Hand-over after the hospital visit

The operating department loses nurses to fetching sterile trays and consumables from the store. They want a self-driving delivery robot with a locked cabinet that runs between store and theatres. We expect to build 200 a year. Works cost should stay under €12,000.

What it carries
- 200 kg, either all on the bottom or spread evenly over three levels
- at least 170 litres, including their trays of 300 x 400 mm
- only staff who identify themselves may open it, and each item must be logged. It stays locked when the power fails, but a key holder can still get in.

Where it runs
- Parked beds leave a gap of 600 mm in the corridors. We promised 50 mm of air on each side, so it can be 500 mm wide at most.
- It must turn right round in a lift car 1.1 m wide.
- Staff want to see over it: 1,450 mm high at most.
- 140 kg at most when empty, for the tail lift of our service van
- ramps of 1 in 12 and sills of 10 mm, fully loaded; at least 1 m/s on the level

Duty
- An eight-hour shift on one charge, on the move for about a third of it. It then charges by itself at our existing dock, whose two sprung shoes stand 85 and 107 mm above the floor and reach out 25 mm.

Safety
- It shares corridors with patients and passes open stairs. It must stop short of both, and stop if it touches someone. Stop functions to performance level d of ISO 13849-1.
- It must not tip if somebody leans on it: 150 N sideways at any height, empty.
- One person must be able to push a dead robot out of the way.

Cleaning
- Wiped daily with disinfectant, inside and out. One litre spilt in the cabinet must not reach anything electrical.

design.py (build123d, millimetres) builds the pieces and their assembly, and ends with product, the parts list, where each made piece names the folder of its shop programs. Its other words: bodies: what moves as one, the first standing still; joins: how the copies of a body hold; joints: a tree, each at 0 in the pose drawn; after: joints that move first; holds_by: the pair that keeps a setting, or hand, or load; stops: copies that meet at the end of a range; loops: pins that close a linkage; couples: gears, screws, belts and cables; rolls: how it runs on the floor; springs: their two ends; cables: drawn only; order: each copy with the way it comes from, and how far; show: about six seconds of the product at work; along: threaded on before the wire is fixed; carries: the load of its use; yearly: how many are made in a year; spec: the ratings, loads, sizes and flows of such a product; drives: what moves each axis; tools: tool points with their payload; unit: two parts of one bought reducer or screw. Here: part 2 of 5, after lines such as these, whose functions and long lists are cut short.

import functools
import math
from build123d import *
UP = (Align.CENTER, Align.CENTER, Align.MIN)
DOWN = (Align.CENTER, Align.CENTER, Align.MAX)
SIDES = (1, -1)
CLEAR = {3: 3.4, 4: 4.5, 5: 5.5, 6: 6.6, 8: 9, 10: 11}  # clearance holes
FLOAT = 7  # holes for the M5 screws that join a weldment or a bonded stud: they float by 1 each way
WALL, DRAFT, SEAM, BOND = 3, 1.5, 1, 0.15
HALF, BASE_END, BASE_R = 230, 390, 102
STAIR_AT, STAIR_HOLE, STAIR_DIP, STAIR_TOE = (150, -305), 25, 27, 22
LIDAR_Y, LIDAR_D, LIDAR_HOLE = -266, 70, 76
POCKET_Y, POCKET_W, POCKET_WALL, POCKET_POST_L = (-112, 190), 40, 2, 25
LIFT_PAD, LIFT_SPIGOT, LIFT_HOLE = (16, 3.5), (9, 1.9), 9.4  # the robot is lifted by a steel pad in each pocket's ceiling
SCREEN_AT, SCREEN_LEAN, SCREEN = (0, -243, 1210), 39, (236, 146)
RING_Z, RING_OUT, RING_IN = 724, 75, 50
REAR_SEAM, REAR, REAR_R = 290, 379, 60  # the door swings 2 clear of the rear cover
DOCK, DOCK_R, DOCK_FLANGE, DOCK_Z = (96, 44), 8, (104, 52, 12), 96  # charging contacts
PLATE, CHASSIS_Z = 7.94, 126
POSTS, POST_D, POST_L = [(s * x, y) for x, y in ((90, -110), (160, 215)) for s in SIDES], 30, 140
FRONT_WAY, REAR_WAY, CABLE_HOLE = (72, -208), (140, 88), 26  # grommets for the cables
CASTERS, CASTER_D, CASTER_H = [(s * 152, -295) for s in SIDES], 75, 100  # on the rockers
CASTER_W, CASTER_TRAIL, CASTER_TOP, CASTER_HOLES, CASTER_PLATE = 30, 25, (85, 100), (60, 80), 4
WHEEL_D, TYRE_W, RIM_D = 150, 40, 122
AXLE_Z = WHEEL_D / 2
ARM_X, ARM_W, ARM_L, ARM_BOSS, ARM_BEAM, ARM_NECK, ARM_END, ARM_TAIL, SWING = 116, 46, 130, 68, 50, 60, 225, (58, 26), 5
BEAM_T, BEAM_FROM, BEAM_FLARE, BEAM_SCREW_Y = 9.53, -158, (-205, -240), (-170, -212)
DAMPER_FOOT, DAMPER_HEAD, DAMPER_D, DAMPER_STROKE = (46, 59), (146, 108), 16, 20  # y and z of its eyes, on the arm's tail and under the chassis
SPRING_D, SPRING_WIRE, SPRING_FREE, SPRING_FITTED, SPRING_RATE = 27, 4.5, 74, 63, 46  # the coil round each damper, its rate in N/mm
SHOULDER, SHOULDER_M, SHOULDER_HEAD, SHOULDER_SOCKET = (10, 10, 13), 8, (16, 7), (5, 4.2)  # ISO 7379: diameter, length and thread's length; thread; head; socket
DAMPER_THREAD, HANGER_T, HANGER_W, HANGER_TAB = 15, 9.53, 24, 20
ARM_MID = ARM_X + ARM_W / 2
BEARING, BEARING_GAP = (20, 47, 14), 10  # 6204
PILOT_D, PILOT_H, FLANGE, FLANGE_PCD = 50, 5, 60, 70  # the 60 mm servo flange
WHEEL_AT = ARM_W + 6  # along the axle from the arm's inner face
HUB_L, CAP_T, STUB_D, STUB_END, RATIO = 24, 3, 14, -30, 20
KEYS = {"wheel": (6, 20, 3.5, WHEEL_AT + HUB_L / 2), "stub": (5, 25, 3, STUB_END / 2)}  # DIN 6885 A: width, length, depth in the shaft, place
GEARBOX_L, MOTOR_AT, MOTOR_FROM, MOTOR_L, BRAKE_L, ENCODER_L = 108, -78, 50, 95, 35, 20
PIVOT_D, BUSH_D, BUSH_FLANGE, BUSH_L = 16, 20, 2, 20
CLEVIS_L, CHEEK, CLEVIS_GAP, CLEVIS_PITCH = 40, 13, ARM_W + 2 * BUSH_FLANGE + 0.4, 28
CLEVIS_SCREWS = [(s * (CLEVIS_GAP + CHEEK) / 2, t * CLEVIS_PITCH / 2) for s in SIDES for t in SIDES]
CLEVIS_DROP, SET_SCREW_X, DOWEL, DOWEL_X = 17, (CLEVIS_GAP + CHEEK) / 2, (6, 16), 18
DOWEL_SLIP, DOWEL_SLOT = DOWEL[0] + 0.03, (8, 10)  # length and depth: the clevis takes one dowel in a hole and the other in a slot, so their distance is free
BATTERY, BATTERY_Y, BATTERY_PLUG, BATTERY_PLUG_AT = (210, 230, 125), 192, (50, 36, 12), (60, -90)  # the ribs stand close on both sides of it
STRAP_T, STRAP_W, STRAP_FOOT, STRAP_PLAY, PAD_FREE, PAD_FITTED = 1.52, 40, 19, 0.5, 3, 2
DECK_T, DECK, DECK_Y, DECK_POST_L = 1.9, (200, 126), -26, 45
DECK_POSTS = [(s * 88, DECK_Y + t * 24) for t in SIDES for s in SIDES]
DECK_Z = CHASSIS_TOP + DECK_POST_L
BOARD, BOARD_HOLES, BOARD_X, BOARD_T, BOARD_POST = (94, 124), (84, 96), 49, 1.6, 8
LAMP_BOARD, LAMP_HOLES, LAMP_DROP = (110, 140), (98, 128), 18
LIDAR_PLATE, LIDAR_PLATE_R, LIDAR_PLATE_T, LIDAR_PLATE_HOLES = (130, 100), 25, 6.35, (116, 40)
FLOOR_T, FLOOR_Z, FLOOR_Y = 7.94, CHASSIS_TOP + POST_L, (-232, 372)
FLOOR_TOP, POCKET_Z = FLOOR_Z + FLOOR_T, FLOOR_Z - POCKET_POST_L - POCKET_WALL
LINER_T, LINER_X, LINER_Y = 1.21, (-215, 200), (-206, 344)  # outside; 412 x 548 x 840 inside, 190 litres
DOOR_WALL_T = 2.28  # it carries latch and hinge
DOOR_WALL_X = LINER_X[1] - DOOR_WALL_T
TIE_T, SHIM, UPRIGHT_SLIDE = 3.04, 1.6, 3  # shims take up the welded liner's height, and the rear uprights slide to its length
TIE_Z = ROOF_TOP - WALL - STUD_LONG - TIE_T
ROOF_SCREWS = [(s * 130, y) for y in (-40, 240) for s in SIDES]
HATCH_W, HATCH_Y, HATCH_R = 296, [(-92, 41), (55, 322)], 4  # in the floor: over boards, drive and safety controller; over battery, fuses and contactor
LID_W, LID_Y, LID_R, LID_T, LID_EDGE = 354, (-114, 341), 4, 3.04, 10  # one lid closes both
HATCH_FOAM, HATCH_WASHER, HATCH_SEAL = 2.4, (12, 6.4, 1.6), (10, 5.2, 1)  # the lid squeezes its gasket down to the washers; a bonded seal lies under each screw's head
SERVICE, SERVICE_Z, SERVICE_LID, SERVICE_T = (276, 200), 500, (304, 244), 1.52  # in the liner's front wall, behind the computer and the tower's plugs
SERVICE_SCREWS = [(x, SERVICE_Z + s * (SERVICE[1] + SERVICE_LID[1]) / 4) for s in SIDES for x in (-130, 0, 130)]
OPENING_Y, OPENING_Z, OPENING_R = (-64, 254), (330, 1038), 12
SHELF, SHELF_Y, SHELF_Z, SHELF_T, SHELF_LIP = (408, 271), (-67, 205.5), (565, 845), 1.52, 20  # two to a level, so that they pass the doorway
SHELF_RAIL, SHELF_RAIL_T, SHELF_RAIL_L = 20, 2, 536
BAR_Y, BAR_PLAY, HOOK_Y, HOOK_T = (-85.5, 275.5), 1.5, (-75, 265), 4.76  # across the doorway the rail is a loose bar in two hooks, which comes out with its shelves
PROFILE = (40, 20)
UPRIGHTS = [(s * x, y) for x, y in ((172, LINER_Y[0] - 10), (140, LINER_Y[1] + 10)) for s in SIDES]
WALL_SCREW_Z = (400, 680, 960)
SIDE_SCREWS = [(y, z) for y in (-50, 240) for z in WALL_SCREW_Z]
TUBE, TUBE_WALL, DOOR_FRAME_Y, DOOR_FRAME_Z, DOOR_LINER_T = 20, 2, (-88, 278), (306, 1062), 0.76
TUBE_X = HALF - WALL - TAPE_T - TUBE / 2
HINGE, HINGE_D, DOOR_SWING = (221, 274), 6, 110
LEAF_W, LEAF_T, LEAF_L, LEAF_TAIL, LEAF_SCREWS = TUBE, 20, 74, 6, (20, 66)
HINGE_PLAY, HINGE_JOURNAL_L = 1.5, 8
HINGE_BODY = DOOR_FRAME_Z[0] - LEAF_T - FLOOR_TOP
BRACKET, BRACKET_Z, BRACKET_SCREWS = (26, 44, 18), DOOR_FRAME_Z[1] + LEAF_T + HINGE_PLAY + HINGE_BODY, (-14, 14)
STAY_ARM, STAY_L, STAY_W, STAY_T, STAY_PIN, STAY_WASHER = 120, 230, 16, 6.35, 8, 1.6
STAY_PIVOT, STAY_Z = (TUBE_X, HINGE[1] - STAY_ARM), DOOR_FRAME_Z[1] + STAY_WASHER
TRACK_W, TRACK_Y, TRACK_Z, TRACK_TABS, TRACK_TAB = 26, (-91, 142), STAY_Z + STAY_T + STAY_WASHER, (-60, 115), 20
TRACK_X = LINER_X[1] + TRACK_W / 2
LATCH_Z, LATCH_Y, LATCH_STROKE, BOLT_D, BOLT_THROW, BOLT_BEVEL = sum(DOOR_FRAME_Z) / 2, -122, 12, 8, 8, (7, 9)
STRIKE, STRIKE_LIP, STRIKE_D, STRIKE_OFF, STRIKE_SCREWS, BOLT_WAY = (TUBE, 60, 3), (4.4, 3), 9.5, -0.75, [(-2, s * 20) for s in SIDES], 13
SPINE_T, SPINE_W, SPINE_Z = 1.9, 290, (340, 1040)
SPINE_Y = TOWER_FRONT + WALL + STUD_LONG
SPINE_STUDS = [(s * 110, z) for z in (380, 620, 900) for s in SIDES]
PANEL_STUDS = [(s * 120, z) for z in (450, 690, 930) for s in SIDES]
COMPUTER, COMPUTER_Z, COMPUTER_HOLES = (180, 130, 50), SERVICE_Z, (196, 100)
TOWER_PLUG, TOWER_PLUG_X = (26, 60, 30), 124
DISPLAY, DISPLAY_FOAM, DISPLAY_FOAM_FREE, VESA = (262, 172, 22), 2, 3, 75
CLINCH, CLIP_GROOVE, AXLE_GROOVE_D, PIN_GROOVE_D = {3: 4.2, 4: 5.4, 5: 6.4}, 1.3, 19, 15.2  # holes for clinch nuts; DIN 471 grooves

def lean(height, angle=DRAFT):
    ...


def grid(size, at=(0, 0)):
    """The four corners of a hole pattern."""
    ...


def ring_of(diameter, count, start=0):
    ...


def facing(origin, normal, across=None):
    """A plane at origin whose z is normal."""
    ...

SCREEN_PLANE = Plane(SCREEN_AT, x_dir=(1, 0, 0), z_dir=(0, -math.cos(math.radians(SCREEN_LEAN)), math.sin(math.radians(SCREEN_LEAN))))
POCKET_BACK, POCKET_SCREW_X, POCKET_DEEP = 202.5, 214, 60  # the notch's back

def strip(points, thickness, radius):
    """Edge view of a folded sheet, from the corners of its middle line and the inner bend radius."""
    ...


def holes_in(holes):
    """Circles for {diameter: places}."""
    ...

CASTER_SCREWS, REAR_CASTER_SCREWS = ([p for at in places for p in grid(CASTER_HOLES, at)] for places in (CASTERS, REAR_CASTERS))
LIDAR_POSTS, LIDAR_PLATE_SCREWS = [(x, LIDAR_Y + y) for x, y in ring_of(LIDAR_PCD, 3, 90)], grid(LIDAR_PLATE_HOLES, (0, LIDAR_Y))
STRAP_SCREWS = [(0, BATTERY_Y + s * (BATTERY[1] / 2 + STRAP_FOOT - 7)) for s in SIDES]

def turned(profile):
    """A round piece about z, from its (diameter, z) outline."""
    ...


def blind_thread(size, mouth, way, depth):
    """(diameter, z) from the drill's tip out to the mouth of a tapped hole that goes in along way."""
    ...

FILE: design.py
THREAD_DEPTH = 20


def make_post():
    return turned([*blind_thread(8, 0, 1, THREAD_DEPTH), (POST_D - 2, 0), (POST_D, 1), (POST_D, POST_L - 1), (POST_D - 2, POST_L), *blind_thread(8, POST_L, -1, THREAD_DEPTH)[::-1]])


FLANGE_HOLES = ring_of(FLANGE_PCD, 4, 45)
BEARING_AT = (PILOT_H, PILOT_H + BEARING[2] + BEARING_GAP)
LIP_AT, LIP_D, SINK_D, SCREW_SINK, LEAD_IN, EDGE_BREAK = BEARING_AT[1] + BEARING[2], 41, 10, 6, 0.5, 0.5


TAIL_HOLES = [(DAMPER_FOOT[0], s * (AXLE_Z - DAMPER_FOOT[1])) for s in SIDES]  # the lower one takes the damper


def arm_view():
    half = [ARM_TAIL, (ARM_BOSS / 2, ARM_BOSS / 2), (-ARM_BOSS / 2, ARM_BOSS / 2), (-ARM_NECK, ARM_BEAM / 2), (-ARM_END, ARM_BEAM / 2)]
    with BuildSketch() as sketch:
        Polygon(*half, *[(x, -y) for x, y in half[::-1]], align=None)
        fillet(sketch.vertices().filter_by_position(Axis.X, -ARM_NECK, ARM_BOSS / 2 + 1), 12)
        fillet(sketch.vertices().group_by(Axis.X)[-1], 7)
        fillet(sketch.vertices().group_by(Axis.X)[0], 3)
    return sketch.sketch


def make_swing_arm():
    """The axle is z, from the inner face outward; the pivot lies toward -x, and beyond it the caster beam. Turned over, it serves the other side."""
    view, thread = arm_view(), turned([*blind_thread(SHOULDER_M, 0, 1, DAMPER_THREAD), (0, 0)])
    seat = turned([(0, 0), (PILOT_D + 2 * LEAD_IN, 0), (PILOT_D, LEAD_IN), (PILOT_D, PILOT_H), (BEARING[1] + 2 * LEAD_IN, PILOT_H), (BEARING[1], PILOT_H + LEAD_IN),
                   (BEARING[1], LIP_AT), (LIP_D, LIP_AT), (LIP_D, ARM_W - EDGE_BREAK), (LIP_D + 2 * EDGE_BREAK, ARM_W), (0, ARM_W)])
    with BuildPart() as arm:
        extrude(view, amount=ARM_W)
        chamfer(arm.faces().filter_by(Axis.Z).edges(), EDGE_BREAK)
        add(seat, mode=Mode.SUBTRACT)
        with Locations((-ARM_L, 0, 0), Location((-ARM_L, 0, ARM_W), (180, 0, 0))):
            Cylinder(BUSH_D / 2, ARM_W, align=UP, mode=Mode.SUBTRACT)
            Cone(BUSH_D / 2 + LEAD_IN, BUSH_D / 2, LEAD_IN, align=UP, mode=Mode.SUBTRACT)
        with Locations(*[(x, y, ARM_W) for x, y in FLANGE_HOLES]):
            CounterBoreHole(CLEAR[5] / 2, SINK_D / 2, SCREW_SINK)
        with Locations(*[facing((y, 0, ARM_W / 2), (0, 1, 0)) for y in BEAM_SCREW_Y]):
            Cylinder(CLEAR[8] / 2, ARM_BEAM, mode=Mode.SUBTRACT)
        with Locations(*TAIL_HOLES):
            add(thread, mode=Mode.SUBTRACT)
    return arm.part


BEAM_SCREWS = [(s * ARM_MID, y) for s in SIDES for y in BEAM_SCREW_Y]
BEAM_TAPPED = BEAM_SCREWS[:2] + CASTER_SCREWS[:4]


def make_caster_beam():
    """Lies on the left swing arm and reaches over the front caster. Turned over, it serves the right."""
    (x, y), (width, length), holes = CASTERS[0], CASTER_TOP, holes_in({8: BEAM_TAPPED})
    edge = lambda s: [(ARM_MID + s * ARM_W / 2, BEAM_FROM), (ARM_MID + s * ARM_W / 2, BEAM_FLARE[0]), (x + s * width / 2, BEAM_FLARE[1]), (x + s * width / 2, y - length / 2)]
    with BuildPart() as beam:
        with BuildSketch() as outline:
            Polygon(*edge(-1), *edge(1)[::-1], align=None)
            fillet(outline.vertices(), 8)
            add(holes, mode=Mode.SUBTRACT)
        extrude(amount=BEAM_T)
    return beam.part


AXLE_END, AXLE_THREAD, COLLAR_D, CLIP_T = WHEEL_AT + HUB_L - 0.5, 15, 26, 1.2
# (diameter, z) from each end to the collar: the gearbox's stub h7 and the bearing seats k6; the wheel's seat h7
AXLE_INNER = [(STUB_D - 2, STUB_END), (STUB_D - 0.02, STUB_END + 1), (STUB_D - 0.02, 0.5), (BEARING[0] - 1, 0.5), (BEARING[0] + 0.01, 1.5), (BEARING[0] + 0.01, LIP_AT), (COLLAR_D, LIP_AT)]
AXLE_OUTER = [(BEARING[0] - 2, AXLE_END), (BEARING[0] - 0.02, AXLE_END - 1), (BEARING[0] - 0.02, WHEEL_AT), (COLLAR_D, WHEEL_AT)]


def key_seat(which):
    """Plan of a key, on the floor of its seat in the axle."""
    width, length, depth, at = KEYS[which]
    floor = Plane(((BEARING[0] if which == "wheel" else STUB_D) / 2 - depth, 0, at), x_dir=(0, 0, 1), z_dir=(1, 0, 0))
    with BuildSketch() as sketch:
        SlotOverall(length, width)
    return floor, sketch.sketch


def make_axle():
    blank = turned([(0, STUB_END), *AXLE_INNER, *AXLE_OUTER[::-1], *blind_thread(8, AXLE_END, -1, AXLE_THREAD)[::-1]])
    seats = [floor * plan for floor, plan in map(key_seat, KEYS)]
    with BuildPart() as axle:
        add(blank)
        with BuildSketch(Plane.XY.offset(PILOT_H)):  # groove for a DIN 471 ring
            Circle(COLLAR_D / 2)
            Circle(AXLE_GROOVE_D / 2, mode=Mode.SUBTRACT)
        extrude(amount=-CLIP_GROOVE, mode=Mode.SUBTRACT)
        for seat in seats:
            extrude(seat, amount=6, mode=Mode.SUBTRACT)
    return axle.part


def sleeve(outer, inner, length):
    with BuildPart() as part:
        Cylinder(outer / 2, length, align=UP)
        Cylinder(inner / 2, length, align=UP, mode=Mode.SUBTRACT)
    return part.part


SPACER_L = BEARING_GAP - 0.1  # the ring enters its groove, and the gearbox seats on its flange
INNER_SPACER, OUTER_SPACER = (COLLAR_D, BEARING[0] + 0.2, SPACER_L), (BEARING[1] - 0.2, LIP_D, SPACER_L)


def make_inner_spacer():
    return sleeve(*INNER_SPACER)


def make_outer_spacer():
    return sleeve(*OUTER_SPACER)


DISH_D, KEYWAY_TO = RIM_D - 14, 12.8


def make_wheel_hub():
    blank = turned([(BEARING[0] + 1, 0), (RIM_D, 0), (RIM_D, TYRE_W), (DISH_D, TYRE_W), (DISH_D, HUB_L), (BEARING[0], HUB_L), (BEARING[0], LEAD_IN)])
    with BuildPart() as hub:
        add(blank)
        chamfer([edge for edge in hub.edges().filter_by(GeomType.CIRCLE) if edge.radius > RIM_D / 2 - 1 or edge.arc_center.Z > HUB_L + 1], EDGE_BREAK)
        Box(KEYWAY_TO, KEYS["wheel"][0], TYRE_W, align=(Align.MIN, Align.CENTER, Align.MIN), mode=Mode.SUBTRACT)
    return hub.part


def make_tyre():
    """Moulded onto the hub; crowned toward the middle of its tread."""
    with BuildPart() as tyre:
        with BuildSketch(Plane.XZ) as section:
            with BuildLine():
                tread = ThreePointArc((WHEEL_D / 2 - 1.5, 1), (WHEEL_D / 2, TYRE_W / 2), (WHEEL_D / 2 - 1.5, TYRE_W - 1))
                Polyline(tread @ 1, (RIM_D / 2, TYRE_W - 1), (RIM_D / 2, 1), tread @ 0)
            make_face()
            fillet(section.vertices().group_by(Axis.X)[-1], 4)
        revolve(axis=Axis.Z)
    return tyre.part


WHEEL_CAP = (32, CLEAR[8], CAP_T)


def make_wheel_cap():
    return sleeve(*WHEEL_CAP)


BUSH_RIM, BUSH_BORE = 26, PIVOT_D + 0.05  # the bore closes to size as the bush is pressed in
BUSH_OUTSIDE = [(BUSH_D - 1, BUSH_L), (BUSH_D + 0.04, BUSH_L - 1), (BUSH_D + 0.04, 0), (BUSH_RIM, 0), (BUSH_RIM, -BUSH_FLANGE)]


def make_pivot_bush():
    return turned([(BUSH_BORE, -BUSH_FLANGE), (BUSH_BORE, BUSH_L), *BUSH_OUTSIDE][::-1])


CLEVIS_W, CLEVIS_TOP, CLEVIS_BRIDGE, CLEVIS_R, FORK_LEAD_IN = CLEVIS_GAP + 2 * CHEEK, CHASSIS_Z - AXLE_Z, 20, 2, 1


def dowel_slot():
    """In the clevis' top, pointing at the dowel's hole."""
    with BuildSketch(Plane.XY.offset(CLEVIS_TOP)) as sketch:
        with Locations((DOWEL_X, 0)):
            SlotOverall(DOWEL_SLOT[0], DOWEL_SLIP)
    return sketch.sketch


def make_clevis():
    """The pivot is x; the pin enters from +x."""
    slot = dowel_slot()
    with BuildPart() as clevis:
        with BuildSketch(Plane.XY.offset(-CLEVIS_DROP)):
            RectangleRounded(CLEVIS_W, CLEVIS_L, CLEVIS_R)
            with Locations(*CLEVIS_SCREWS):
                Circle(CLEAR[6] / 2, mode=Mode.SUBTRACT)
            with Locations((-DOWEL_X, 0)):
                Circle(DOWEL_SLIP / 2, mode=Mode.SUBTRACT)
        extrude(amount=CLEVIS_DROP + CLEVIS_TOP)
        extrude(slot, amount=-DOWEL_SLOT[1], mode=Mode.SUBTRACT)
        chamfer([edge for edge in clevis.edges().group_by(Axis.Z)[-1] if abs(edge.center().X) < CLEVIS_GAP / 2 and abs(edge.center().Y) < DOWEL[0]], LEAD_IN)
        with Locations((0, 0, CLEVIS_TOP - CLEVIS_BRIDGE)):
            Box(CLEVIS_GAP, CLEVIS_L, 60, align=DOWN, mode=Mode.SUBTRACT)
        chamfer(clevis.edges().filter_by(Axis.Y).group_by(Axis.Z)[0].sort_by(Axis.X)[1:3], FORK_LEAD_IN)
        with Locations(facing((CLEVIS_W / 2, 0, 0), (1, 0, 0))):
            CounterSinkHole(PIVOT_D / 2, PIVOT_D / 2 + LEAD_IN, counter_sink_angle=90)
        with Locations((SET_SCREW_X, 0, 0)):  # a set screw keeps the pin from turning
            Cylinder(5 / 2, CLEVIS_DROP, align=DOWN, mode=Mode.SUBTRACT)
    return clevis.part


PIN_GROOVE, PIN_END = CLEVIS_W + 0.1, CLEVIS_W + 4
PIN_OUTSIDE = [(PIVOT_D - 2, PIN_END), (PIVOT_D - 0.04, PIN_END - 1), (PIVOT_D - 0.04, 0), (22, 0), (22, -3)]  # 16 f7


def make_pivot_pin():
    blank = turned([(0, -3), *PIN_OUTSIDE[::-1], (0, PIN_END)])
    with BuildPart() as pin:
        add(blank)
        with BuildSketch(Plane.XY.offset(PIN_GROOVE)):  # groove for a DIN 471 ring
            Circle(PIVOT_D)
            Circle(PIN_GROOVE_D / 2, mode=Mode.SUBTRACT)
        extrude(amount=CLIP_GROOVE, mode=Mode.SUBTRACT)
    return pin.part


STRAP_R, STRAP_H, STRAP_LEG = 2, BATTERY[2] + PAD_FITTED, STRAP_PLAY + STRAP_T / 2
STRAP_FOLD = [(s * (BATTERY[1] / 2 + y), z + STRAP_T / 2) for s in (-1, 1) for y, z in [(STRAP_FOOT, 0), (STRAP_LEG, 0), (STRAP_LEG, STRAP_H)][::-s]]


def make_battery_strap():
    fold = strip(STRAP_FOLD, STRAP_T, STRAP_R)
    with BuildPart() as strap:
        extrude(Plane.YZ * fold, amount=STRAP_W / 2, both=True)
        with Locations(*[(x, y - BATTERY_Y) for x, y in STRAP_SCREWS]):
            Cylinder(CLEAR[5] / 2, 10, mode=Mode.SUBTRACT)
    return strap.part


def make_battery_pad():
    """Foam under the strap, drawn free: the strap squeezes it by a third."""
    with BuildPart() as pad:
        Box(STRAP_W - 4, BATTERY[1] - 12, PAD_FREE, align=DOWN)
    return pad.part


BOARD_POSTS = [p for s in SIDES for p in grid(BOARD_HOLES, (s * BOARD_X, DECK_Y))]
BOARD_Z = DECK_Z + BOARD_POST


def flat_plate(size, radius, at, holes, thickness):
    holes = holes_in(holes)
    with BuildPart() as plate:
        with BuildSketch():
            with Locations(at):
                RectangleRounded(*size, radius)
            add(holes, mode=Mode.SUBTRACT)
        extrude(amount=thickness)
    return plate.part


def make_scanner_plate():
    return flat_plate(LIDAR_PLATE, LIDAR_PLATE_R, (0, LIDAR_Y), {CLEAR[4]: LIDAR_PLATE_SCREWS, 4: LIDAR_POSTS}, LIDAR_PLATE_T)


def make_board_deck():
    return flat_plate(DECK, 6, (0, DECK_Y), {CLEAR[4]: DECK_POSTS, CLINCH[3]: BOARD_POSTS}, DECK_T)


def make_power_board():
    return flat_plate(BOARD, 3, (0, 0), {3.2: grid(BOARD_HOLES)}, BOARD_T)


def make_control_board():
    return flat_plate(BOARD, 3, (0, 0), {3.2: grid(BOARD_HOLES)}, BOARD_T)


def make_lamp_board():
    return flat_plate(LAMP_BOARD, 3, (0, 0), {3.2: grid(LAMP_HOLES)}, BOARD_T)


CONTACT, CONTACT_Y, CONTACT_SCREW_X, CONTACT_SUNK, BLOCK_BACK = (80, 12, 6), 11, 33, 4, 10  # the dock's sprung shoes reach over the bumper to them
CONTACT_SCREWS = grid((2 * CONTACT_SCREW_X, 2 * CONTACT_Y))
LUG_X, LUG_T, LUG_REACH, LUG_BARREL = 20, 1.5, 9, (6, 14)


def contact_seats():
    with BuildSketch() as sketch:
        with GridLocations(0, 2 * CONTACT_Y, 1, 2):
            RectangleRounded(CONTACT[0] + 7, CONTACT[1] + 0.4, 3.3)
    return sketch.sketch


def lug_windows():
    """Through them each lead's lug is screwed straight onto its bar, with no plastic in the joint."""
    with BuildSketch() as sketch:
        with Locations(*[(s * (LUG_X - LUG_REACH / 2), s * CONTACT_Y) for s in SIDES]):
            SlotCenterToCenter(LUG_REACH, CONTACT[1] - 0.5)
    return sketch.sketch


def make_contact_block():
    """Glued into the skirt's rear window; z = 0 is the skirt's outer face."""
    seats, windows = contact_seats(), lug_windows()
    with BuildPart() as block:
        with BuildSketch(Plane.XY.offset(-WALL)):
            RectangleRounded(*DOCK_FLANGE)
        extrude(amount=WALL - BLOCK_BACK)
        with BuildSketch(Plane.XY.offset(-WALL)):
            RectangleRounded(*DOCK, DOCK_R)
        extrude(amount=WALL)
        extrude(seats, amount=-CONTACT_SUNK, mode=Mode.SUBTRACT)
        extrude(windows, amount=-BLOCK_BACK, mode=Mode.SUBTRACT)
        with Locations(*CONTACT_SCREWS):
            Cylinder(CLEAR[4] / 2, 30, mode=Mode.SUBTRACT)
    return block.part


CONTACT_TAPPED = {4: [(s * CONTACT_SCREW_X, 0) for s in SIDES], 5: [(LUG_X, 0)]}


def make_charging_contact():
    holes = holes_in(CONTACT_TAPPED)
    with BuildPart() as contact:
        Box(*CONTACT, align=UP)
        extrude(holes, amount=CONTACT[2], mode=Mode.SUBTRACT)
    return contact.part


# ---------------------------------------------------------------- cabinet, door and tower frame

UPRIGHT_SCREWS = [(x + s * PROFILE[0] / 4, y) for x, y in UPRIGHTS for s in SIDES]
POCKET_POSTS = [(s * POCKET_SCREW_X, y) for s in SIDES for y in POCKET_Y]
HATCH_SCREWS = [((i / 3 - 0.5) * (LID_W - 2 * LID_EDGE), LID_Y[0] + LID_EDGE + k / 3 * (LID_Y[1] - LID_Y[0] - 2 * LID_EDGE)) for k in range(4) for i in range(4) if {i, k} & {0, 3}]
FLOOR_TAPPED, COUNTERSINK = {5: HATCH_SCREWS, 6: POCKET_POSTS}, 18


def hatch_outline():
    with BuildSketch() as sketch:
        for front, rear in HATCH_Y:
            with Locations((0, (front + rear) / 2)):
                RectangleRounded(HATCH_W, rear - front, HATCH_R)
    return sketch.sketch


def upright_holes():
    """Round for the front uprights, and slots for the rear ones."""
    with BuildSketch() as sketch:
        with Locations(*UPRIGHT_SCREWS[:4]):
            Circle(CLEAR[6] / 2)
        with Locations(*UPRIGHT_SCREWS[4:]):
            SlotCenterToCenter(UPRIGHT_SLIDE, CLEAR[6], rotation=90)
    return sketch.sketch


def make_cabinet_floor():
    holes, feet, hatches = holes_in(FLOOR_TAPPED) + holes_in({HINGE_D: [HINGE]}), upright_holes(), hatch_outline()
    with BuildPart() as floor:
        with BuildSketch() as outline:
            half = [(205, FLOOR_Y[0]), (205, -134), (HALF - WALL - 1, -134), (HALF - WALL - 1, FLOOR_Y[1])]
            Polygon(*half, *[(-x, y) for x, y in half[::-1]], align=None)
            fillet(outline.vertices().group_by(Axis.Y)[-1], REAR_R - 5)
            fillet(outline.vertices().filter_by_position(Axis.Y, FLOOR_Y[0], 0), 6)
            add([holes, feet, hatches], mode=Mode.SUBTRACT)
        extrude(amount=FLOOR_T)
        with Locations(*[(x, y, FLOOR_T) for x, y in POSTS]):
            CounterSinkHole(CLEAR[8] / 2, COUNTERSINK / 2, counter_sink_angle=90)
    return floor.part


LIFT_SINK = 13.5


def make_lift_pad():
    """Its face is z = 0. The spigot passes the pocket's ceiling and bears on the standoff, so that no plastic carries the robot."""
    with BuildPart() as pad:
        Cylinder(LIFT_PAD[0] / 2, LIFT_PAD[1], align=DOWN)
        chamfer(pad.faces().sort_by(Axis.Z)[0].edges(), EDGE_BREAK)  # it clears the round at the pocket's back wall
        Cylinder(LIFT_SPIGOT[0] / 2, LIFT_PAD[1] + LIFT_SPIGOT[1], align=DOWN)
        CounterSinkHole(CLEAR[6] / 2, LIFT_SINK / 2, counter_sink_angle=90)
    return pad.part


UPRIGHT_L, UPRIGHT_THREAD = TIE_Z - FLOOR_TOP, 16


def profile_section():
    """A 20 x 40 aluminium profile with six slots of 6."""
    with BuildSketch() as sketch:
        Rectangle(*PROFILE)
        Rectangle(8, 8, mode=Mode.SUBTRACT)
        faces = [Location((s * PROFILE[0] / 4, t * PROFILE[1] / 2), 90 - 90 * t) for s in SIDES for t in SIDES] + [Location((s * PROFILE[0] / 2, 0), -90 * s) for s in SIDES]
        with Locations(*faces):
            half = [(3, 0), (3, -1.8), (5.5, -1.8), (5.5, -3), (3, -5.6)]
            Polygon(*half[::-1], *[(-x, y) for x, y in half], align=None, mode=Mode.SUBTRACT)
    return sketch.sketch


def make_upright():
    section, thread = profile_section(), turned([*blind_thread(6, 0, 1, UPRIGHT_THREAD), (0, 0)])
    with BuildPart() as upright:
        extrude(section, amount=UPRIGHT_L)
        with Locations(*[Location((s * PROFILE[0] / 4, 0, z), (turn, 0, 0)) for s in SIDES for z, turn in ((0, 0), (UPRIGHT_L, 180))]):
            add(thread, mode=Mode.SUBTRACT)
        with Locations(*[facing((0, 0, z - FLOOR_TOP), (0, 1, 0)) for z in WALL_SCREW_Z]):
            Cylinder(FLOAT / 2, PROFILE[1], mode=Mode.SUBTRACT)
    return upright.part


def make_roof_tie():
    holes = [upright_holes(), holes_in({FLOAT: ROOF_SCREWS})]
    front, rear = LINER_Y[0] - PROFILE[1], LINER_Y[1] + PROFILE[1]
    with BuildPart() as tie:
        with BuildSketch() as outline:
            Polygon((194, front), (194, 300), (162, rear), (-162, rear), (-194, 300), (-194, front), align=None)
            fillet(outline.vertices(), 5)
            with Locations((0, (front + rear) / 2)):
                RectangleRounded(200, rear - front - 130, 25, mode=Mode.SUBTRACT)
            add(holes, mode=Mode.SUBTRACT)
        extrude(amount=TIE_T)
    return tie.part


LINER_R, LINER_Z = 3, (FLOOR_TOP + LINER_T, TIE_Z - SHIM - LINER_T)
LINER_FOLD = [(DOOR_WALL_X, LINER_Y[0] + LINER_T / 2), (LINER_X[0] + LINER_T / 2, LINER_Y[0] + LINER_T / 2), (LINER_X[0] + LINER_T / 2, LINER_Y[1] - LINER_T / 2), (DOOR_WALL_X, LINER_Y[1] - LINER_T / 2)]
FRONT_SCREWS, REAR_SCREWS = ([(x, z) for x, _ in pair for z in WALL_SCREW_Z] for pair in (UPRIGHTS[:2], UPRIGHTS[2:]))
LATCH_SCREWS = grid((40, 20), (LATCH_Y, LATCH_Z))
HINGE_SCREWS = [(HINGE[1] + y, BRACKET_Z + BRACKET[2] / 2) for y in BRACKET_SCREWS]


def front_wall_holes():
    """x and y are the robot's x and z."""
    holes = holes_in({FLOAT: FRONT_SCREWS, CLINCH[4]: SERVICE_SCREWS})
    with BuildSketch() as sketch:
        add(holes)
        with Locations((0, SERVICE_Z)):
            RectangleRounded(*SERVICE, 10)
    return sketch.sketch


def make_liner_wall():
    fold, front = strip(LINER_FOLD, LINER_T, LINER_R), front_wall_holes()
    with BuildPart() as wall:
        extrude(Plane.XY.offset(LINER_Z[0]) * fold, amount=LINER_Z[1] - LINER_Z[0], dir=(0, 0, 1))
        extrude(Plane.XZ.offset(-LINER_Y[0]) * front, amount=2 * LINER_T, both=True, mode=Mode.SUBTRACT)
        for plane, places in ((Plane.XZ.offset(-LINER_Y[1]), REAR_SCREWS), (Plane.YZ.offset(LINER_X[0]), SIDE_SCREWS)):
            with Locations(plane), Locations(*places):
                Cylinder(FLOAT / 2, 10, mode=Mode.SUBTRACT)
    return wall.part


def make_service_lid():
    return flat_plate(SERVICE_LID, 8, (0, SERVICE_Z), {CLEAR[4]: SERVICE_SCREWS}, SERVICE_T)


def liner_end(cut):
    with BuildPart() as end:
        with BuildSketch() as outline:
            with Locations((LINER_X[0], LINER_Y[0])):
                Rectangle(LINER_X[1] - LINER_X[0], LINER_Y[1] - LINER_Y[0], align=Align.MIN)
            fillet(outline.vertices().group_by(Axis.X)[0], LINER_R + LINER_T)
            add(cut, mode=Mode.SUBTRACT)
        extrude(amount=LINER_T)
    return end.part


def make_liner_floor():
    """Bonded to the cabinet's floor over its whole face. With the walls and the lid it makes a tight tray; the cut edges and screw holes all lie inside the gasket."""
    return liner_end([holes_in({CLEAR[5]: HATCH_SCREWS}), hatch_outline()])


def make_liner_ceiling():
    return liner_end(holes_in({FLOAT: ROOF_SCREWS}))

LID, LID_AT, LID_Z = (LID_W, LID_Y[1] - LID_Y[0]), (0, sum(LID_Y) / 2), LINER_Z[0] + HATCH_WASHER[2]


def make_hatch_gasket():
    """Closed-cell foam on the lid's underside, round both hatches and every screw. Drawn free: the lid squeezes it by a third against the liner."""
    blank, hatches = flat_plate(LID, LID_R, LID_AT, {HATCH_WASHER[0] + 0.2: HATCH_SCREWS}, HATCH_FOAM), hatch_outline()
    with BuildPart() as gasket:
        add(blank)
        extrude(hatches, amount=HATCH_FOAM, mode=Mode.SUBTRACT)
    return gasket.part


def make_hatch_lid():
    return flat_plate(LID, LID_R, LID_AT, {CLEAR[5]: HATCH_SCREWS}, LID_T)


def doorway(margin):
    with BuildSketch() as sketch:
        with Locations((sum(OPENING_Y) / 2, sum(OPENING_Z) / 2)):
            RectangleRounded(OPENING_Y[1] - OPENING_Y[0] + 2 * margin, OPENING_Z[1] - OPENING_Z[0] + 2 * margin, OPENING_R + margin)
    return sketch.sketch


def make_door_wall():
    """x and y are the robot's y and z."""
    holes, opening = holes_in({CLINCH[4]: LATCH_SCREWS, CLINCH[5]: HINGE_SCREWS}), doorway(0)
    with BuildPart() as wall:
        with BuildSketch():
            with Locations((LINER_Y[0], LINER_Z[0])):
                Rectangle(LINER_Y[1] - LINER_Y[0], LINER_Z[1] - LINER_Z[0], align=Align.MIN)
            add([holes, opening], mode=Mode.SUBTRACT)
            with Locations(*[(y, TRACK_Z + STAY_T / 2) for y in TRACK_TABS]):
                Rectangle(TRACK_TAB + 0.25, STAY_T + 0.25, mode=Mode.SUBTRACT)
        extrude(amount=DOOR_WALL_T)
    return wall.part


PAN_R, PAN_RELIEF = 2, 6


def pan_fold(span, thickness, lip):
    edge = (span - thickness) / 2
    return [(-edge, -lip), (-edge, -thickness / 2), (edge, -thickness / 2), (edge, -lip)]


def pan(size, thickness, lip):
    """Its top is z = 0; all four edges are folded down."""
    across, along = (strip(pan_fold(span, thickness, lip), thickness, PAN_R) for span in size)
    with BuildPart() as part:
        extrude(Plane.XZ * across, amount=size[1] / 2 - PAN_RELIEF, both=True)
        extrude(Plane.YZ * along, amount=size[0] / 2 - PAN_RELIEF, both=True)
    return part.part


def make_shelf():
    """Lies loose on two rails, and lifts out for cleaning or for a tall load."""
    return pan(SHELF, SHELF_T, SHELF_LIP)


def angle_bar(length):
    """An angle along x, its corner on the axis."""
    with BuildPart() as rail:
        with BuildSketch(Plane.YZ):
            Rectangle(SHELF_RAIL, SHELF_RAIL_T, align=Align.MIN)
            Rectangle(SHELF_RAIL_T, SHELF_RAIL, align=Align.MIN)
        extrude(amount=length / 2, both=True)
    return rail.part


RAIL_Y = [(sum(LINER_Y) + s * SHELF_RAIL_L) / 2 for s in (-1, 1)]
FRONT_STUB_Y, REAR_STUB_Y = (RAIL_Y[0], BAR_Y[0] - BAR_PLAY), (BAR_Y[1] + BAR_PLAY, RAIL_Y[1])


def make_shelf_rail():
    return angle_bar(SHELF_RAIL_L)


def make_front_stub():
    return angle_bar(FRONT_STUB_Y[1] - FRONT_STUB_Y[0])


def make_rear_stub():
    return angle_bar(REAR_STUB_Y[1] - REAR_STUB_Y[0])


def make_shelf_bar():
    return angle_bar(BAR_Y[1] - BAR_Y[0])


HOOK_SLOT, HOOK_REACH, HOOK_DEEP, HOOK_TOE = (SHELF_RAIL_T + 0.4, SHELF_RAIL + 0.3), 14, 45, 4


def make_bar_hook():
    """x runs from the door wall into the cabinet, and y down from the bar's top. The bar hangs with one leg between hook and wall."""
    with BuildPart() as hook:
        with BuildSketch() as outline:
            Polygon((0, HOOK_SLOT[1]), HOOK_SLOT, (HOOK_SLOT[0], SHELF_RAIL_T), (HOOK_REACH, SHELF_RAIL_T), (HOOK_REACH, SHELF_RAIL), (HOOK_TOE, HOOK_DEEP), (0, HOOK_DEEP), align=None)
            fillet(outline.vertices().group_by(Axis.Y)[0], 2)
        extrude(amount=HOOK_T / 2, both=True)
    return hook.part


RAIL_L, STILE_L = DOOR_FRAME_Y[1] - DOOR_FRAME_Y[0], DOOR_FRAME_Z[1] - DOOR_FRAME_Z[0]
DOOR_SCREWS = {4: LEAF_SCREWS, 5: [STAY_ARM]}  # how far each lies from the hinge
RAIL_HOLES = [(s * (HINGE[1] - y - sum(DOOR_FRAME_Y) / 2), CLEAR[size]) for s in SIDES for size, places in DOOR_SCREWS.items() for y in places]


def mitred_tube(length, holes):
    """Along x, with its long side and its holes (place, diameter) toward +y."""
    with BuildPart() as tube:
        with BuildSketch():
            Trapezoid(length, TUBE, 45, rotation=180)
        extrude(amount=TUBE / 2, both=True)
        Box(length, TUBE - 2 * TUBE_WALL, TUBE - 2 * TUBE_WALL, mode=Mode.SUBTRACT)
        for x, d in holes:
            with Locations(facing((x, TUBE / 2, 0), (0, 1, 0))):
                Cylinder(d / 2, 3 * TUBE_WALL, mode=Mode.SUBTRACT)
    return tube.part


def make_door_rail():
    return mitred_tube(RAIL_L, RAIL_HOLES)


STILE_FACE = Plane((0, TUBE / 2, 0), x_dir=(0, 0, 1), z_dir=(0, 1, 0))  # its long side, with x toward the door's skin


def make_door_stile():
    tube = mitred_tube(STILE_L, [])
    with BuildPart() as stile:
        add(tube)
        with Locations(STILE_FACE):
            for d, places in ((BOLT_WAY, [(0, 0)]), (3, STRIKE_SCREWS)):
                with Locations(*places):
                    Cylinder(d / 2, 3 * TUBE_WALL, mode=Mode.SUBTRACT)
    return stile.part


STRIKE_SINK, STRIKE_RAMP = 6.8, 0.5


def make_strike():
    """Its back on the stile is z = 0, and x is outward. The lip stands between the door's seam and the bolt, and laps over the latch's case."""
    width, length, thickness = STRIKE
    with BuildPart() as strike:
        Box(*STRIKE, align=UP)
        chamfer(strike.edges().filter_by(Axis.Y).group_by(Axis.Z)[-1].sort_by(Axis.X)[0], STRIKE_RAMP)
        with Locations((width / 2, 0, thickness)):
            Box(STRIKE_LIP[0], length, STRIKE_LIP[1], align=(Align.MAX, Align.CENTER, Align.MIN))
        with Locations((STRIKE_OFF, 0, thickness)):
            Hole(STRIKE_D / 2, thickness)
        with Locations(*[(x, y, thickness) for x, y in STRIKE_SCREWS]):
            CounterSinkHole(CLEAR[3] / 2, STRIKE_SINK / 2, counter_sink_angle=90)
    return strike.part


DOOR_PAN, DOOR_LIP = (RAIL_L - 2 * TUBE - 2 * BOND, STILE_L - 2 * TUBE - 2 * BOND), 18


def make_door_liner():
    """Bonded into the frame, flush with its inner face."""
    return pan(DOOR_PAN, DOOR_LINER_T, DOOR_LIP)


LEAF_X = TUBE_X - HINGE[0]


def make_hinge_leaf():
    """The hinge is z; it lies along the middle of the door's rail."""
    with BuildPart() as leaf:
        with BuildSketch():
            with Locations((LEAF_X, (LEAF_TAIL - LEAF_L) / 2)):
                Rectangle(LEAF_W, LEAF_L + LEAF_TAIL)
            Circle(HINGE_D / 2, mode=Mode.SUBTRACT)
            with Locations(*[(LEAF_X, -y) for y in LEAF_SCREWS]):
                Circle(CLEAR[4] / 2, mode=Mode.SUBTRACT)
        extrude(amount=LEAF_T)
    return leaf.part


NUT_PLATE, NUT_PLATE_MID = (15, 116, 6), (LEAF_SCREWS[0] + STAY_ARM) / 2


def make_nut_plate():
    """Lies in the door's rail, and takes the screws of hinge leaf and stay."""
    holes = holes_in({size: [(0, NUT_PLATE_MID - y) for y in places] for size, places in DOOR_SCREWS.items()})
    with BuildPart() as plate:
        Box(*NUT_PLATE, align=UP)
        extrude(holes, amount=NUT_PLATE[2], mode=Mode.SUBTRACT)
    return plate.part


HINGE_TIP, HINGE_ROOT, HINGE_COLLAR = HINGE_BODY + HINGE_JOURNAL_L, -7.5, 10
HINGE_JOURNAL = [(HINGE_D - 1, HINGE_TIP), (HINGE_D - 0.06, HINGE_TIP - 0.5), (HINGE_D - 0.06, HINGE_BODY), (HINGE_COLLAR, HINGE_BODY)]
HINGE_SPIGOT = [(HINGE_D - 1, HINGE_ROOT), (HINGE_D + 0.028, HINGE_ROOT + 0.8), (HINGE_D + 0.028, 0), (HINGE_COLLAR, 0)]


def make_hinge_pin():
    return turned([(0, HINGE_ROOT), *HINGE_SPIGOT, *HINGE_JOURNAL[::-1], (0, HINGE_TIP)])


def stay_slide(angle):
    """Where the stay's sliding end lies in its track, with the door open by angle."""
    pivot = Vector(*HINGE) + (Vector(*STAY_PIVOT) - Vector(*HINGE)).rotate(Axis.Z, angle)
    return TRACK_X, pivot.Y - math.sqrt(STAY_L ** 2 - (pivot.X - TRACK_X) ** 2)


def make_stay_link():
    """The pivot is z; the sliding end lies toward -y."""
    with BuildPart() as link:
        with BuildSketch():
            SlotCenterPoint((0, -STAY_L / 2), (0, 0), STAY_W)
            Circle(STAY_PIN / 2, mode=Mode.SUBTRACT)
            with Locations((0, -STAY_L)):
                Circle(5 / 2, mode=Mode.SUBTRACT)
        extrude(amount=STAY_T)
    return link.part


DISC_STACK = (16, 8.2, 2.4)  # at the pivot, the bush's head squeezes three disc springs from 3.15 to this height: their 330 N hold the open door
BUSH_SHANK, BUSH_HEAD = STAY_WASHER + STAY_T + DISC_STACK[2], 4
STAY_BUSH, STAY_BUSH_BORE = [(STAY_PIN - 0.7, 0), (STAY_PIN - 0.1, 0.3), (STAY_PIN - 0.1, BUSH_SHANK), (STAY_W, BUSH_SHANK), (STAY_W, BUSH_SHANK + BUSH_HEAD)], 5.3


def make_stay_bush():
    """One is the link's pivot on the door; the other runs in the track."""
    return turned([(STAY_BUSH_BORE, 0), *STAY_BUSH, (STAY_BUSH_BORE, BUSH_SHANK + BUSH_HEAD)])


def make_stay_track():
    """Welded to the door wall at its tabs. The slot's rear end stops the open door: 100 N at the door's edge is 470 N in the link."""
    front, rear = stay_slide(0)[1] - STAY_PIN, stay_slide(DOOR_SWING)[1] + STAY_BUSH[1][0] / 2
    with BuildPart() as track:
        with BuildSketch() as outline:
            with Locations((LINER_X[1], TRACK_Y[0])):
                Rectangle(TRACK_W, TRACK_Y[1] - TRACK_Y[0], align=Align.MIN)
            fillet(outline.vertices().group_by(Axis.X)[-1], 5)
            with Locations(*[(LINER_X[1], y) for y in TRACK_TABS]):
                Rectangle(2 * DOOR_WALL_T, TRACK_TAB)
            with Locations((TRACK_X, (front + rear) / 2)):
                SlotOverall(rear - front, STAY_PIN + 0.5, rotation=90, mode=Mode.SUBTRACT)
        extrude(amount=STAY_T)
    return track.part


BRACKET_SEAT, BRACKET_SINK = 11, 12


def make_hinge_bracket():
    """Its back on the door wall is x = 0. It is set to the hung door, and screwed from outside."""
    with BuildPart() as bracket:
        Box(*BRACKET, align=(Align.MIN, Align.CENTER, Align.MIN))
        with Locations((HINGE[0] - LINER_X[1], 0)):
            Cylinder(HINGE_D / 2, BRACKET[2], align=UP, mode=Mode.SUBTRACT)
        with Locations(*[facing((BRACKET[0], y, BRACKET[2] / 2), (1, 0, 0)) for y in BRACKET_SCREWS]):
            CounterBoreHole(FLOAT / 2, BRACKET_SINK / 2, BRACKET[0] - BRACKET_SEAT)
    return bracket.part


BAR, BAR_HOLE = (320, 50, 12), 34


def make_button_bar():
    """Bonded behind a stop button, whose nut lies in its hole. It carries the blow to the corners of the head or of the roof."""
    with BuildPart() as bar:
        Box(*BAR, align=UP)
        Hole(BAR_HOLE / 2)
    return bar.part


SPINE_R, SPINE_LIP = 2, 192
WEB_Y, LIP_Y = SPINE_Y + SPINE_T / 2, LINER_Y[0] - PROFILE[1] - SPINE_T / 2
SPINE_FOLD = [(s * x, y) for s in (-1, 1) for x, y in [(SPINE_LIP, LIP_Y), (SPINE_W / 2, LIP_Y), (SPINE_W / 2, WEB_Y)][::-s]]
COMPUTER_SCREWS = grid(COMPUTER_HOLES, (0, COMPUTER_Z))
SPINE_WINDOWS = [(0, RING_Z - 120), (60, 985), (TOWER_PLUG_X, 575)]
WEB_HOLES = {FLOAT: SPINE_STUDS, CLINCH[4]: COMPUTER_SCREWS, CABLE_HOLE: SPINE_WINDOWS, 12: PANEL_STUDS}  # the last for the key to the panel's screws
CHEEK_SCREWS = [(-260, z) for z in (960, 1025)]


def make_tower_spine():
    """A hat section that carries the tower's covers, the computer and the screen's bracket."""
    hat, holes = strip(SPINE_FOLD, SPINE_T, SPINE_R), holes_in(WEB_HOLES)
    with BuildPart() as spine:
        extrude(Plane.XY.offset(SPINE_Z[0]) * hat, amount=SPINE_Z[1] - SPINE_Z[0], dir=(0, 0, 1))
        extrude(Plane.XZ.offset(-WEB_Y) * holes, amount=SPINE_T, both=True, mode=Mode.SUBTRACT)
        with Locations(Plane.XZ.offset(-LIP_Y)), Locations(*FRONT_SCREWS):
            Cylinder(CLINCH[5] / 2, 2 * SPINE_T, mode=Mode.SUBTRACT)
        with Locations(Plane.YZ), Locations(*CHEEK_SCREWS):
            Cylinder(CLINCH[5] / 2, SPINE_W + SPINE_T, mode=Mode.SUBTRACT)
    return spine.part


DISPLAY_BACK = SCREEN_PLANE.offset(-WALL - DISPLAY_FOAM - DISPLAY[2])
MOUNT_T, MOUNT_R, MOUNT_HALF, MOUNT_WEB, MOUNT_ROOT = 3.04, 4, (SPINE_W - SPINE_T) / 2, (-90, 55), 16
MOUNT_FOLD = [(s * (MOUNT_HALF - MOUNT_T / 2), z) for s in (-1, 1) for z in (-MOUNT_ROOT, -MOUNT_T / 2)[::-s]]
CHEEK_Y, CHEEK_Z, LEAD_WINDOW, LEAD_WINDOW_AT = (-288, -232), (945, 1080, 1140), (44, 20), (-90, -50)


def behind_display(y, z):
    """How far a place of the robot lies up the screen from its middle, and behind the display's back."""
    at = DISPLAY_BACK.to_local_coords(Vector(0, y, z))
    return at.Y, -at.Z


def mount_cheek():
    """x is up the screen and y is behind the display."""
    (front, rear), (foot, knee, shoulder) = CHEEK_Y, CHEEK_Z
    leg = [behind_display(y, z) for y, z in ((rear, shoulder), (rear, foot), (front, foot), (front, knee))]
    holes = holes_in({FLOAT: [behind_display(*at) for at in CHEEK_SCREWS]})
    with BuildSketch() as sketch:
        Polygon(*[(up, MOUNT_ROOT) for up in MOUNT_WEB], *leg, align=None)
        fillet(sketch.vertices().filter_by_position(Axis.Y, MOUNT_ROOT + 1, 1000), 6)
        add(holes, mode=Mode.SUBTRACT)
    return sketch.sketch


def mount_web_holes():
    with BuildSketch() as sketch:
        with GridLocations(VESA, VESA, 2, 2):  # VESA 75
            Circle(CLEAR[4] / 2)
        with Locations(LEAD_WINDOW_AT):
            RectangleRounded(*LEAD_WINDOW, 6)
    return sketch.sketch


def make_screen_bracket():
    """A channel behind the display, whose back is z = 0. Its cheeks reach down into the spine, and are clamped there with the display pressed onto its gasket."""
    fold, cheek, holes = strip(MOUNT_FOLD, MOUNT_T, MOUNT_R), mount_cheek(), mount_web_holes()
    with BuildPart() as bracket:
        extrude(Plane.XZ.offset(-MOUNT_WEB[0]) * fold, amount=MOUNT_WEB[1] - MOUNT_WEB[0], dir=(0, 1, 0))
        for s in SIDES:
            extrude(facing((s * MOUNT_HALF, 0, 0), (-1, 0, 0)) * cheek, amount=MOUNT_T, dir=(-s, 0, 0))
        extrude(holes, amount=-MOUNT_T, mode=Mode.SUBTRACT)
    return bracket.part


def make_screen_gasket():
    """Drawn free: the display squeezes it by a third."""
    with BuildPart() as gasket:
        with BuildSketch():
            RectangleRounded(SCREEN[0] + 20, SCREEN[1] + 14, 8)
            Rectangle(SCREEN[0] + 3, SCREEN[1] + 3, mode=Mode.SUBTRACT)
        extrude(amount=-DISPLAY_FOAM_FREE)
    return gasket.part


# About a hole in the tower's underside: z = 0 is the cover's inside, and the beam runs toward +x and down, through the hole's middle.
SIGHT_T, SIGHT_R, SIGHT_W, SIGHT_FOOT, SIGHT_BACK, SIGHT_D = 1.52, 2, 32, 25, 40, 18
SIGHT = Plane((0, 0, -WALL / 2), x_dir=(0, 1, 0), z_dir=(1, 0, -lean(1, STAIR_DIP))).offset(-SIGHT_BACK)  # the middle of the bracket's flange
SIGHT_KNEE = SIGHT.origin.X - lean(SIGHT.origin.Z - SIGHT_T / 2, STAIR_DIP)
SIGHT_FOLD = [(SIGHT_KNEE - SIGHT_FOOT, SIGHT_T / 2), (SIGHT_KNEE, SIGHT_T / 2), tuple(SIGHT.from_local_coords((0, SIGHT_W / 2)))[::2]]


def make_sensor_bracket():
    """Bonded in a jig that enters the hole; it aims a stair sensor."""
    fold = strip(SIGHT_FOLD, SIGHT_T, SIGHT_R)
    with BuildPart() as bracket:
        extrude(Plane.XZ * fold, amount=SIGHT_W / 2, both=True)
        with Locations(SIGHT):
            Cylinder(SIGHT_D / 2 + 0.2, 2 * SIGHT_T, mode=Mode.SUBTRACT)
    return bracket.part


SPEAKER_D, SPEAKER_CONE, SPEAKER_FOAM = 86, 76, 3


def make_speaker_gasket():
    return sleeve(SPEAKER_D, SPEAKER_CONE, SPEAKER_FOAM)


# ---------------------------------------------------------------- bought parts, to their outer sizes

HEADS = {"ISO4762": {4: (7, 4), 5: (8.5, 5), 6: (10, 6), 8: (13, 8)}, "ISO7380": {3: (5.7, 1.65), 4: (7.6, 2.2), 5: (9.5, 2.75), 8: (14, 4.4), 10: (17.5, 5.5)},
         "ISO10642": {3: (6.72, 1.86), 6: (13.44, 3.72), 8: (17.9, 4.96)}}


@functools.cache
def screw(name):
    kind, size = name.split(" M")
    d, length = map(int, size.split("x"))
    across, high = HEADS[kind][d]
    head = {"ISO4762": [(d, 0), (across, 0), (across, high), (0, high)], "ISO7380": [(d, 0), (across, 0), (across, 0.2 * high), (0.8 * across, 0.65 * high), (0.5 * across, high), (0, high)],
            "ISO10642": [(d, -high), (across, 0), (0, 0)]}[kind]
    blank = turned([(0, -length), (d, -length), *head])
    with BuildPart() as part:
        add(blank)
        with BuildSketch(Plane.XY.offset(head[-1][1])):
            RegularPolygon(0.32 * d, 6, major_radius=False)
        extrude(amount=-0.55 * high, mode=Mode.SUBTRACT)
    return part.part


def hexagon(flats, height, bore=0, stud=(0, 0), depth=None):
    """A nut, bolt head or standoff on z = 0: bored from the top, with a stud (diameter, length) below."""
    with BuildPart() as part:
        with BuildSketch():
            RegularPolygon(flats / 2, 6, major_radius=False)
        extrude(amount=height)
        if bore:
            with Locations((0, 0, height)):
                Hole(bore / 2, depth)
        if stud[0]:
            Cylinder(stud[0] / 2, stud[1], align=DOWN)
    return part.part


BUFFER_STUD, STUD_THREAD = 7, 10
STANDOFFS = {4: (7, 6, 10), 6: (10, 7.5, 10), 10: (17, 10, 18)}  # across flats, length of the stud, depth of the thread


def standoff(length, size=4):
    flats, stud, depth = STANDOFFS[size]
    return hexagon(flats, length, size, (size, stud), depth)


def make_shoulder_screw():
    """The shoulder's end is z = 0."""
    (d, length, thread), (across, high), (flats, depth) = SHOULDER, SHOULDER_HEAD, SHOULDER_SOCKET
    blank = turned([(0, -thread), (SHOULDER_M, -thread), (SHOULDER_M, 0), (d - 0.03, 0), (d - 0.03, length), (across, length), (across, length + high), (0, length + high)])
    with BuildPart() as part:
        add(blank)
        with BuildSketch(Plane.XY.offset(length + high)):
            RegularPolygon(flats / 2, 6, major_radius=False)
        extrude(amount=-depth, mode=Mode.SUBTRACT)
    return part.part


DAMPER_L, BARREL, PISTON, PISTON_AT, ROD_D = math.dist(DAMPER_FOOT, DAMPER_HEAD), (14, 68), (12, 6), 42, 6
DAMPER_EYE_D, SPRING_BORE, SPRING_SEAT_T, SPRING_PILOT_H = 18, SPRING_D - 2 * SPRING_WIRE, 3, 1.5
SPRING_TOP, SPRING_PILOT_D = BARREL[0] + SPRING_SEAT_T, SPRING_BORE - 0.4
SPRING_FOOT = SPRING_TOP + SPRING_FITTED


def damper_half(profile, eye_at):
    """Along z from the upper eye, with one eye across it."""
    body = turned(profile)
    with BuildPart() as half:
        add(body)
        with Locations(facing((0, 0, eye_at), (1, 0, 0))):
            Cylinder(DAMPER_EYE_D / 2, SHOULDER[1] - 0.4)
            Cylinder(SHOULDER[0] / 2 + 0.02, 2 * SHOULDER[1], mode=Mode.SUBTRACT)
    return half.part


def spring_seat(at, way, behind, ahead):
    """(diameter, z) of a seat and its pilot, for a spring that stands on it along way; behind and ahead are the diameters that it joins."""
    back, tip = at - way * SPRING_SEAT_T, at + way * SPRING_PILOT_H
    return [(behind, back), (SPRING_D, back), (SPRING_D, at), (SPRING_PILOT_D, at), (SPRING_PILOT_D, tip), (ahead, tip)][::way]


def make_damper():
    """The barrel, with the spring's upper seat: a threaded ring that sets the preload."""
    near, far, bore = PISTON_AT - DAMPER_STROKE / 2, PISTON_AT + PISTON[1] + DAMPER_STROKE / 2, PISTON[0] + 0.1
    return damper_half([(0, 6), (8, 6), *spring_seat(SPRING_TOP, 1, 8, DAMPER_D), (DAMPER_D, BARREL[1]), (ROD_D + 0.1, BARREL[1]), (ROD_D + 0.1, far), (bore, far), (bore, near), (0, near)], 0)


def make_damper_rod():
    return damper_half([(0, PISTON_AT), (PISTON[0], PISTON_AT), (PISTON[0], PISTON_AT + PISTON[1]), (ROD_D, PISTON_AT + PISTON[1]),
                        *spring_seat(SPRING_FOOT, -1, ROD_D, ROD_D), (ROD_D, DAMPER_L - 6), (0, DAMPER_L - 6)], DAMPER_L)


def make_damper_spring():
    return sleeve(SPRING_D, SPRING_BORE, SPRING_FITTED)


def bonding_stud(size, length):
    """A perforated base that is glued to a cover, with a tapped collar."""
    return turned([(0, 0), (5 * size, 0), (5 * size, 1.2), (2 * size, 1.2), (2 * size, length), (size, length), (size, length - STUD_THREAD), (0, length - STUD_THREAD)])


def clinch_nut(size, shank, body):
    return turned([(size, -0.9), (shank, -0.9), (shank, 0), (body, 0), (body, 2), (size, 2)])


def grommet(hole, bore, sheet, barb=1):
    """Pushed in from below z = 0, where its flange lies."""
    return turned([(bore, -2), (hole + 6 * barb, -2), (hole + 6 * barb, 0), (hole, 0), (hole, sheet), (hole + 2 * barb, sheet), (hole, sheet + 2), (bore, sheet + 2)])


def cap(hole, sheet):
    """Pushed in from above z = 0, where its domed head lies."""
    return turned([(0, -sheet - 2), (hole - 1, -sheet - 2), (hole + 1, -sheet), (hole, -sheet), (hole, 0), (hole + 4, 0), (hole + 3, 1.2), (hole - 1, 2), (0, 2)])


def saddle(width, height):
    """A loop of that width and height inside, on a self-adhesive foot; the cables run along y."""
    with BuildPart() as part:
        Box(width + 4, 20, 2, align=UP)
        with BuildSketch(Plane.XZ):
            with Locations((0, height / 2 + 2)):
                RectangleRounded(width + 4, height + 4, 5)
                RectangleRounded(width, height, 3, mode=Mode.SUBTRACT)
        extrude(amount=3, both=True)
    return part.part


def dowel(diameter, length):
    with BuildPart() as pin:
        Cylinder(diameter / 2, length, align=UP)
        chamfer(pin.edges().filter_by(GeomType.CIRCLE), diameter / 10)
    return pin.part


def circlip(groove, outside, thickness):
    with BuildPart() as clip:
        with BuildSketch():
            Circle(outside / 2)
            with Locations((0, groove / 2 + 2)):
                RectangleRounded(11, 4, 1.9)
            Circle(groove / 2, mode=Mode.SUBTRACT)
            Rectangle(2, outside, align=(Align.CENTER, Align.MIN), mode=Mode.SUBTRACT)
        extrude(amount=thickness)
    return clip.part


def key(which):
    plan = key_seat(which)[1]
    with BuildPart() as part:
        extrude(plan, amount=KEYS[which][0])
    return part.part


MOTOR_FACE = Plane((-MOTOR_FROM, 0, MOTOR_AT), x_dir=(0, 0, 1), z_dir=(1, 0, 0))  # in the gearbox; z runs from the motor into it
FLANGE_THREAD = 12


def make_gearbox():
    """Output flange on z = 0, with the 60 mm servo face's pilot and holes, as at its input."""
    with BuildPart() as case:
        Box(FLANGE, FLANGE, FLANGE_THREAD + 2, align=DOWN)
        Cylinder(FLANGE / 2 - 1, -MOTOR_AT, align=DOWN)
        with Locations((FLANGE / 2, 0, MOTOR_AT)):
            Box(FLANGE / 2 + MOTOR_FROM, FLANGE, 2 * (GEARBOX_L + MOTOR_AT), align=(Align.MAX, Align.CENTER, Align.CENTER))
        chamfer(case.edges().filter_by(Axis.Y).group_by(Axis.X)[-1].filter_by_position(Axis.Z, -GEARBOX_L, -GEARBOX_L + 1), 14)
        Cylinder(PILOT_D / 2 - 0.02, PILOT_H, align=UP)
        Cylinder(LIP_D / 2, PILOT_H, align=UP, mode=Mode.SUBTRACT)
        Cylinder(15.05, 90.1, align=DOWN, mode=Mode.SUBTRACT)
        with Locations(*FLANGE_HOLES):
            Cylinder(5 / 2, FLANGE_THREAD, align=DOWN, mode=Mode.SUBTRACT)
        with Locations(MOTOR_FACE):
            Cylinder(PILOT_D / 2, 4, align=UP, mode=Mode.SUBTRACT)
            Cylinder(9.6, MOTOR_FROM, align=UP, mode=Mode.SUBTRACT)
            with Locations((0, 0, 6)):
                Cylinder(12.05, MOTOR_FROM - 6, align=UP, mode=Mode.SUBTRACT)
            with Locations(*FLANGE_HOLES):
                Cylinder(5 / 2, FLANGE_THREAD, align=UP, mode=Mode.SUBTRACT)
    return case.part


def make_gearbox_output():
    width, _, depth, _ = KEYS["stub"]
    with BuildPart() as output:
        Cylinder(15, 90, align=DOWN)
        Cylinder(STUB_D / 2, 2 - STUB_END, align=DOWN, mode=Mode.SUBTRACT)
        Box(STUB_D / 2 + width - depth + 0.3, width, 2 - STUB_END, align=(Align.MIN, Align.CENTER, Align.MAX), mode=Mode.SUBTRACT)
    return output.part


def motor_key(start, end, play=0):
    return Pos(0, 0, start) * Box(STUB_D / 2 + 2 + play, KEYS["stub"][0], end - start, align=(Align.MIN, Align.CENTER, Align.MIN))


def make_gearbox_input():
    return turned([(STUB_D, 6.1), (24, 6.1), (24, 34.8), (0, 34.8), (0, 31), (STUB_D, 31)]) - motor_key(0, 31, 0.3)


MOTOR_FLANGE = 8


def make_motor():
    with BuildPart() as motor:
        with BuildSketch():
            RectangleRounded(FLANGE, FLANGE, 4)
        extrude(amount=-MOTOR_L)
        with Locations(*[(1.1 * x, 1.1 * y, -MOTOR_FLANGE) for x, y in FLANGE_HOLES]):
            Cylinder(9, MOTOR_L, align=DOWN, mode=Mode.SUBTRACT)
        with Locations(*FLANGE_HOLES):
            Cylinder(CLEAR[5] / 2, 3 * MOTOR_FLANGE, mode=Mode.SUBTRACT)
        Cylinder(PILOT_D / 2 - 0.02, 3, align=UP)
        with Locations((FLANGE / 2, 0, 15 - MOTOR_L)):
            Box(20, 22, 24)  # the socket for the phase leads
        Cylinder(STUB_D / 2 + 0.05, 2 * MOTOR_L, mode=Mode.SUBTRACT)
        with Locations((0, 0, -14.9)):
            Cylinder(15.5, 65.2, align=DOWN, mode=Mode.SUBTRACT)
    return motor.part


def make_motor_rotor():
    tail = -MOTOR_L - BRAKE_L - ENCODER_L + 4
    return turned([(0, tail), (8, tail), (8, -MOTOR_L), (STUB_D, -MOTOR_L), (STUB_D, -80), (30, -80), (30, -15), (STUB_D, -15), (STUB_D, 30), (0, 30)]) + motor_key(7, 28)


LEVER, LEVER_PLACE = (38, 8, 5), Rot(0, 0, 160) * Pos(0, 0, -MOTOR_L - BRAKE_L / 2)  # the brake's hand release


def make_motor_brake():
    case = turned([(0, -MOTOR_L - BRAKE_L), (52, -MOTOR_L - BRAKE_L), (56, 2 - MOTOR_L - BRAKE_L), (56, -MOTOR_L), (0, -MOTOR_L)])
    with BuildPart() as brake:
        add(case)
        with Locations(LEVER_PLACE):
            Box(*LEVER, align=(Align.MIN, Align.CENTER, Align.MAX))
        Cylinder(8.1 / 2, MOTOR_L + BRAKE_L, align=DOWN, mode=Mode.SUBTRACT)
    return brake.part


def make_motor_encoder():
    top = -MOTOR_L - BRAKE_L
    return turned([(0, top - ENCODER_L), (40, top - ENCODER_L), (44, top - ENCODER_L + 2), (44, top), (8.1, top), (8.1, top - ENCODER_L + 3), (0, top - ENCODER_L + 3)])


CASTER_RACE = 14
